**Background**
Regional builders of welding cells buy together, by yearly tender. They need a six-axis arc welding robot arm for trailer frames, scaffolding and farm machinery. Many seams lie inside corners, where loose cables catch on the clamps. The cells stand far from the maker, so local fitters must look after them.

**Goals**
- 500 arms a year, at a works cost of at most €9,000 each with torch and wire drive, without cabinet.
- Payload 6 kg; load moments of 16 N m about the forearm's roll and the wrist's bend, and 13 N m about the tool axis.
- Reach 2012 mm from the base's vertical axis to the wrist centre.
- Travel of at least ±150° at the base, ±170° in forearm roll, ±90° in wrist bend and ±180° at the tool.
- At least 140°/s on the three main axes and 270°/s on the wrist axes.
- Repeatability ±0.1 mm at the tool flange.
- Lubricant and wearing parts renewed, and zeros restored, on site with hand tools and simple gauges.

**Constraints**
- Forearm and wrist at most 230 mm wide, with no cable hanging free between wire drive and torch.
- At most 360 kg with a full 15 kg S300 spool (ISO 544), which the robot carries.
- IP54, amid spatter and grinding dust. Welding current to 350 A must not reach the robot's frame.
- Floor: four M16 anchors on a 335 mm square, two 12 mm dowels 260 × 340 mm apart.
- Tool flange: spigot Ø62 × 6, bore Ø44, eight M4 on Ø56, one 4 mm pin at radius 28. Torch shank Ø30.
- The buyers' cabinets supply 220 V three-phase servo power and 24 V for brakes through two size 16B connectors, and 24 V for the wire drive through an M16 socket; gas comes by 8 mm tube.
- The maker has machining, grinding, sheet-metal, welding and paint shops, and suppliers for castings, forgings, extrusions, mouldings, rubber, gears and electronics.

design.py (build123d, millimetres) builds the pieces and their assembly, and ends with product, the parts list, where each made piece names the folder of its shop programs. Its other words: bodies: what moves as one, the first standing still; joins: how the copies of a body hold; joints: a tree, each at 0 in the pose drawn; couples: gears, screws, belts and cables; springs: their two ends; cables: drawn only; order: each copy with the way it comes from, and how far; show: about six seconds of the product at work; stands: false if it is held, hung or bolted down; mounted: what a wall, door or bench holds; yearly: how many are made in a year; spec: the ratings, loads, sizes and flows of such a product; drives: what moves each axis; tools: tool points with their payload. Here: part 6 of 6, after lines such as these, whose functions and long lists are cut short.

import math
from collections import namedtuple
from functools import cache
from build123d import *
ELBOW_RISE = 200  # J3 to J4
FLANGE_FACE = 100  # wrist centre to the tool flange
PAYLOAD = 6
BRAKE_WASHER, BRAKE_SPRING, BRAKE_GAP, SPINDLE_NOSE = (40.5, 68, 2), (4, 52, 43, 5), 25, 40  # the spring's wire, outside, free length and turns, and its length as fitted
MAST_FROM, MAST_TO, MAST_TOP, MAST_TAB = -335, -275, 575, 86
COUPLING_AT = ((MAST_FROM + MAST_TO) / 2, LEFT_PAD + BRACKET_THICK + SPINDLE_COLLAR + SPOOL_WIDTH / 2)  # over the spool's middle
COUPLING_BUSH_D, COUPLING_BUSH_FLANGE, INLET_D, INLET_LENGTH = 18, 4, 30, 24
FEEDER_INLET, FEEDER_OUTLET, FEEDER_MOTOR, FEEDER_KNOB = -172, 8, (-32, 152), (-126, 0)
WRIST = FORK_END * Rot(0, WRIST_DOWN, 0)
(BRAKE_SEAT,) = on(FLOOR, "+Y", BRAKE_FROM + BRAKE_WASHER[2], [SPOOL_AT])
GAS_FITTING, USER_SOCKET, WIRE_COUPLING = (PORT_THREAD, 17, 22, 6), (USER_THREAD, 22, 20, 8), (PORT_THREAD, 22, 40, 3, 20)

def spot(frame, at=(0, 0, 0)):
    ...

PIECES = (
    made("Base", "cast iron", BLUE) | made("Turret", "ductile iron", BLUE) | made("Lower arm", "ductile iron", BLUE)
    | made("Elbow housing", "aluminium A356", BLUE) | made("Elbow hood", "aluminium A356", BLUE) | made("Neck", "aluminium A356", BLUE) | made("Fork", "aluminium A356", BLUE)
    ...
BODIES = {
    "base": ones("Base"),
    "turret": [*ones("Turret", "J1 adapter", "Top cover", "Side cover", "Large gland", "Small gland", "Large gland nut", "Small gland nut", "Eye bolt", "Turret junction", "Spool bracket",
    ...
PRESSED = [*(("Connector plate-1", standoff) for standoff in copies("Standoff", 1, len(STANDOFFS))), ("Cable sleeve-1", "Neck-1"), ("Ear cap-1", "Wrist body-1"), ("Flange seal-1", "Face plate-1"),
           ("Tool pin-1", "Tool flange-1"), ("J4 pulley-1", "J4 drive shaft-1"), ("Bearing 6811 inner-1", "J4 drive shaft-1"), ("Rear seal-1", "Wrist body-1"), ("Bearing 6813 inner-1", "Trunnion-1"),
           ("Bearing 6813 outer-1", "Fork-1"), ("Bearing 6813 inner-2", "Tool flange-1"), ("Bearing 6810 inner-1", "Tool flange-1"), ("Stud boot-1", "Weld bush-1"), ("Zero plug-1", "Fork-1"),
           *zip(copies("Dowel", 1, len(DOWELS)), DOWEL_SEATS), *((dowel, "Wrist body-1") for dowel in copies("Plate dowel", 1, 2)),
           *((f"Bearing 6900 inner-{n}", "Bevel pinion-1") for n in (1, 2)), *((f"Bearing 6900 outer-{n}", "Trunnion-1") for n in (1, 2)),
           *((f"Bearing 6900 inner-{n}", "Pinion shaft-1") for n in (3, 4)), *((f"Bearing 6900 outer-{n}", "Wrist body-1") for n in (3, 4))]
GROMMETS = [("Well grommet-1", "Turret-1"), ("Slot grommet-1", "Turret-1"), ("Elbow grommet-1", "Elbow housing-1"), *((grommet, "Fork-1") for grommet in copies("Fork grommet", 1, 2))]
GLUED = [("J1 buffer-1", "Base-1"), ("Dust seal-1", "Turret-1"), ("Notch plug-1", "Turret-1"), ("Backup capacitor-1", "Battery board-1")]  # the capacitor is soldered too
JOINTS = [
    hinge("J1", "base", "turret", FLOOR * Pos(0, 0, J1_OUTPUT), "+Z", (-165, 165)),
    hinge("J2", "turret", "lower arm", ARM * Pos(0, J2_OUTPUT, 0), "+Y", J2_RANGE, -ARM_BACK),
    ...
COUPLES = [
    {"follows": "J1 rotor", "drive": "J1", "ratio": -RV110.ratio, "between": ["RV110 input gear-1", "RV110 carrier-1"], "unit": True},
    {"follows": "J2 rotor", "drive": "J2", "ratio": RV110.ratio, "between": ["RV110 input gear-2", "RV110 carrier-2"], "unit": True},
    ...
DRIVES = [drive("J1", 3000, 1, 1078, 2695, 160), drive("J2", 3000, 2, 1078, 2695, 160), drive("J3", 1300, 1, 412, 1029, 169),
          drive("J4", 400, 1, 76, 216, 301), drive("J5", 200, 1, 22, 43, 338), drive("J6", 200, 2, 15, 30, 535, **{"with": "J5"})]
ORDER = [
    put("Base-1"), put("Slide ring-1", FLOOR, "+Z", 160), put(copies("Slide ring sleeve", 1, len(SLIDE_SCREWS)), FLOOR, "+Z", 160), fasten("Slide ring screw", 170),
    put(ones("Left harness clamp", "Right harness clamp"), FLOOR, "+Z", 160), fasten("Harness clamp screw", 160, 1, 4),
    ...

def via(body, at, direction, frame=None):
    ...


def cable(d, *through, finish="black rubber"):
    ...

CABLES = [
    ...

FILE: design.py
    # The wire conduit is 2050 long, to follow the feeder through the ranges of J2 and J3
    cable(18, via("turret", (*COUPLING_AT, MAST_TOP + COUPLING_BUSH_FLANGE + WIRE_COUPLING[2]), "+Z"), via("turret", (-400, 235, 745), (-1, -0.3, 0.3)), via("turret", (-1030, 450, 760), (-0.9, -0.2, 1)),
          via("lower arm", (-800, 270, 830), (1, -0.5, 0.1)), via("elbow", (FEEDER_INLET, 0, ELBOW_RISE), "+X"), finish="#e8747c plastic"),
]

product = {
    "name": "Six-axis arc welding robot",
    "yearly": 500,
    "pieces": PIECES,
    "bodies": BODIES,
    "joins": [[*pair, "press"] for pair in PRESSED] + [[*pair, "snap"] for pair in GROMMETS] + [[*pair, "glue"] for pair in GLUED] + [["Torch clamp-1", "Torch sleeve-1", "clamp"]],
    "joints": JOINTS,
    "couples": COUPLES,
    "drives": DRIVES,
    "tools": [{"on": "Tool flange-1", "at": spot(WRIST, (FLANGE_FACE, 0, 0)), "payload_kg": PAYLOAD}],
    "springs": [{"copy": "Brake spring-1", "from": ["turret", spot(BRAKE_SEAT)], "to": ["turret", spot(BRAKE_SEAT, (0, 0, BRAKE_GAP))]}],
    "cables": CABLES,
    "order": ORDER,
    "show": [
        {"move": {"J1": -35, "J2": 42, "J3": -22, "J4": 25, "J5": -25, "J6": -110}, "seconds": 1.5},
        {"move": {"J1": -28, "J2": 56, "J3": -14, "J4": 22, "J5": -32, "J6": -100}, "seconds": 0.6},
        {"move": {"J1": 28, "J2": 56, "J3": -14, "J4": -22, "J5": -32, "J6": 110}, "seconds": 2.4, "steady": True},
        {"move": {"J1": 0, "J2": 0, "J3": 0, "J4": 0, "J5": 0, "J6": 0}, "seconds": 1.5},
    ],
    "stands": False,
    "mounted": ["Base-1"],  # by the user's four M16 anchors and two dowels
    "spec": {
        "grams": 291000 + 27000,  # the arm, and the torch, feeder and full spool with their brackets
        # The wrist's gear room is sealed all round, for IP67. Base and turret are shut by gaskets, glands and felt, and the elbow by its junction, for IP54; one number stands for both
        "volts": 220, "ip": 54,
        "loads": [{"on": "Tool flange-1", "newtons": round(9.81 * PAYLOAD)}, *({"joint": joint, "newton_metres": moment} for joint, moment in (("J4", 16), ("J5", 16), ("J6", 13)))],
    },
}
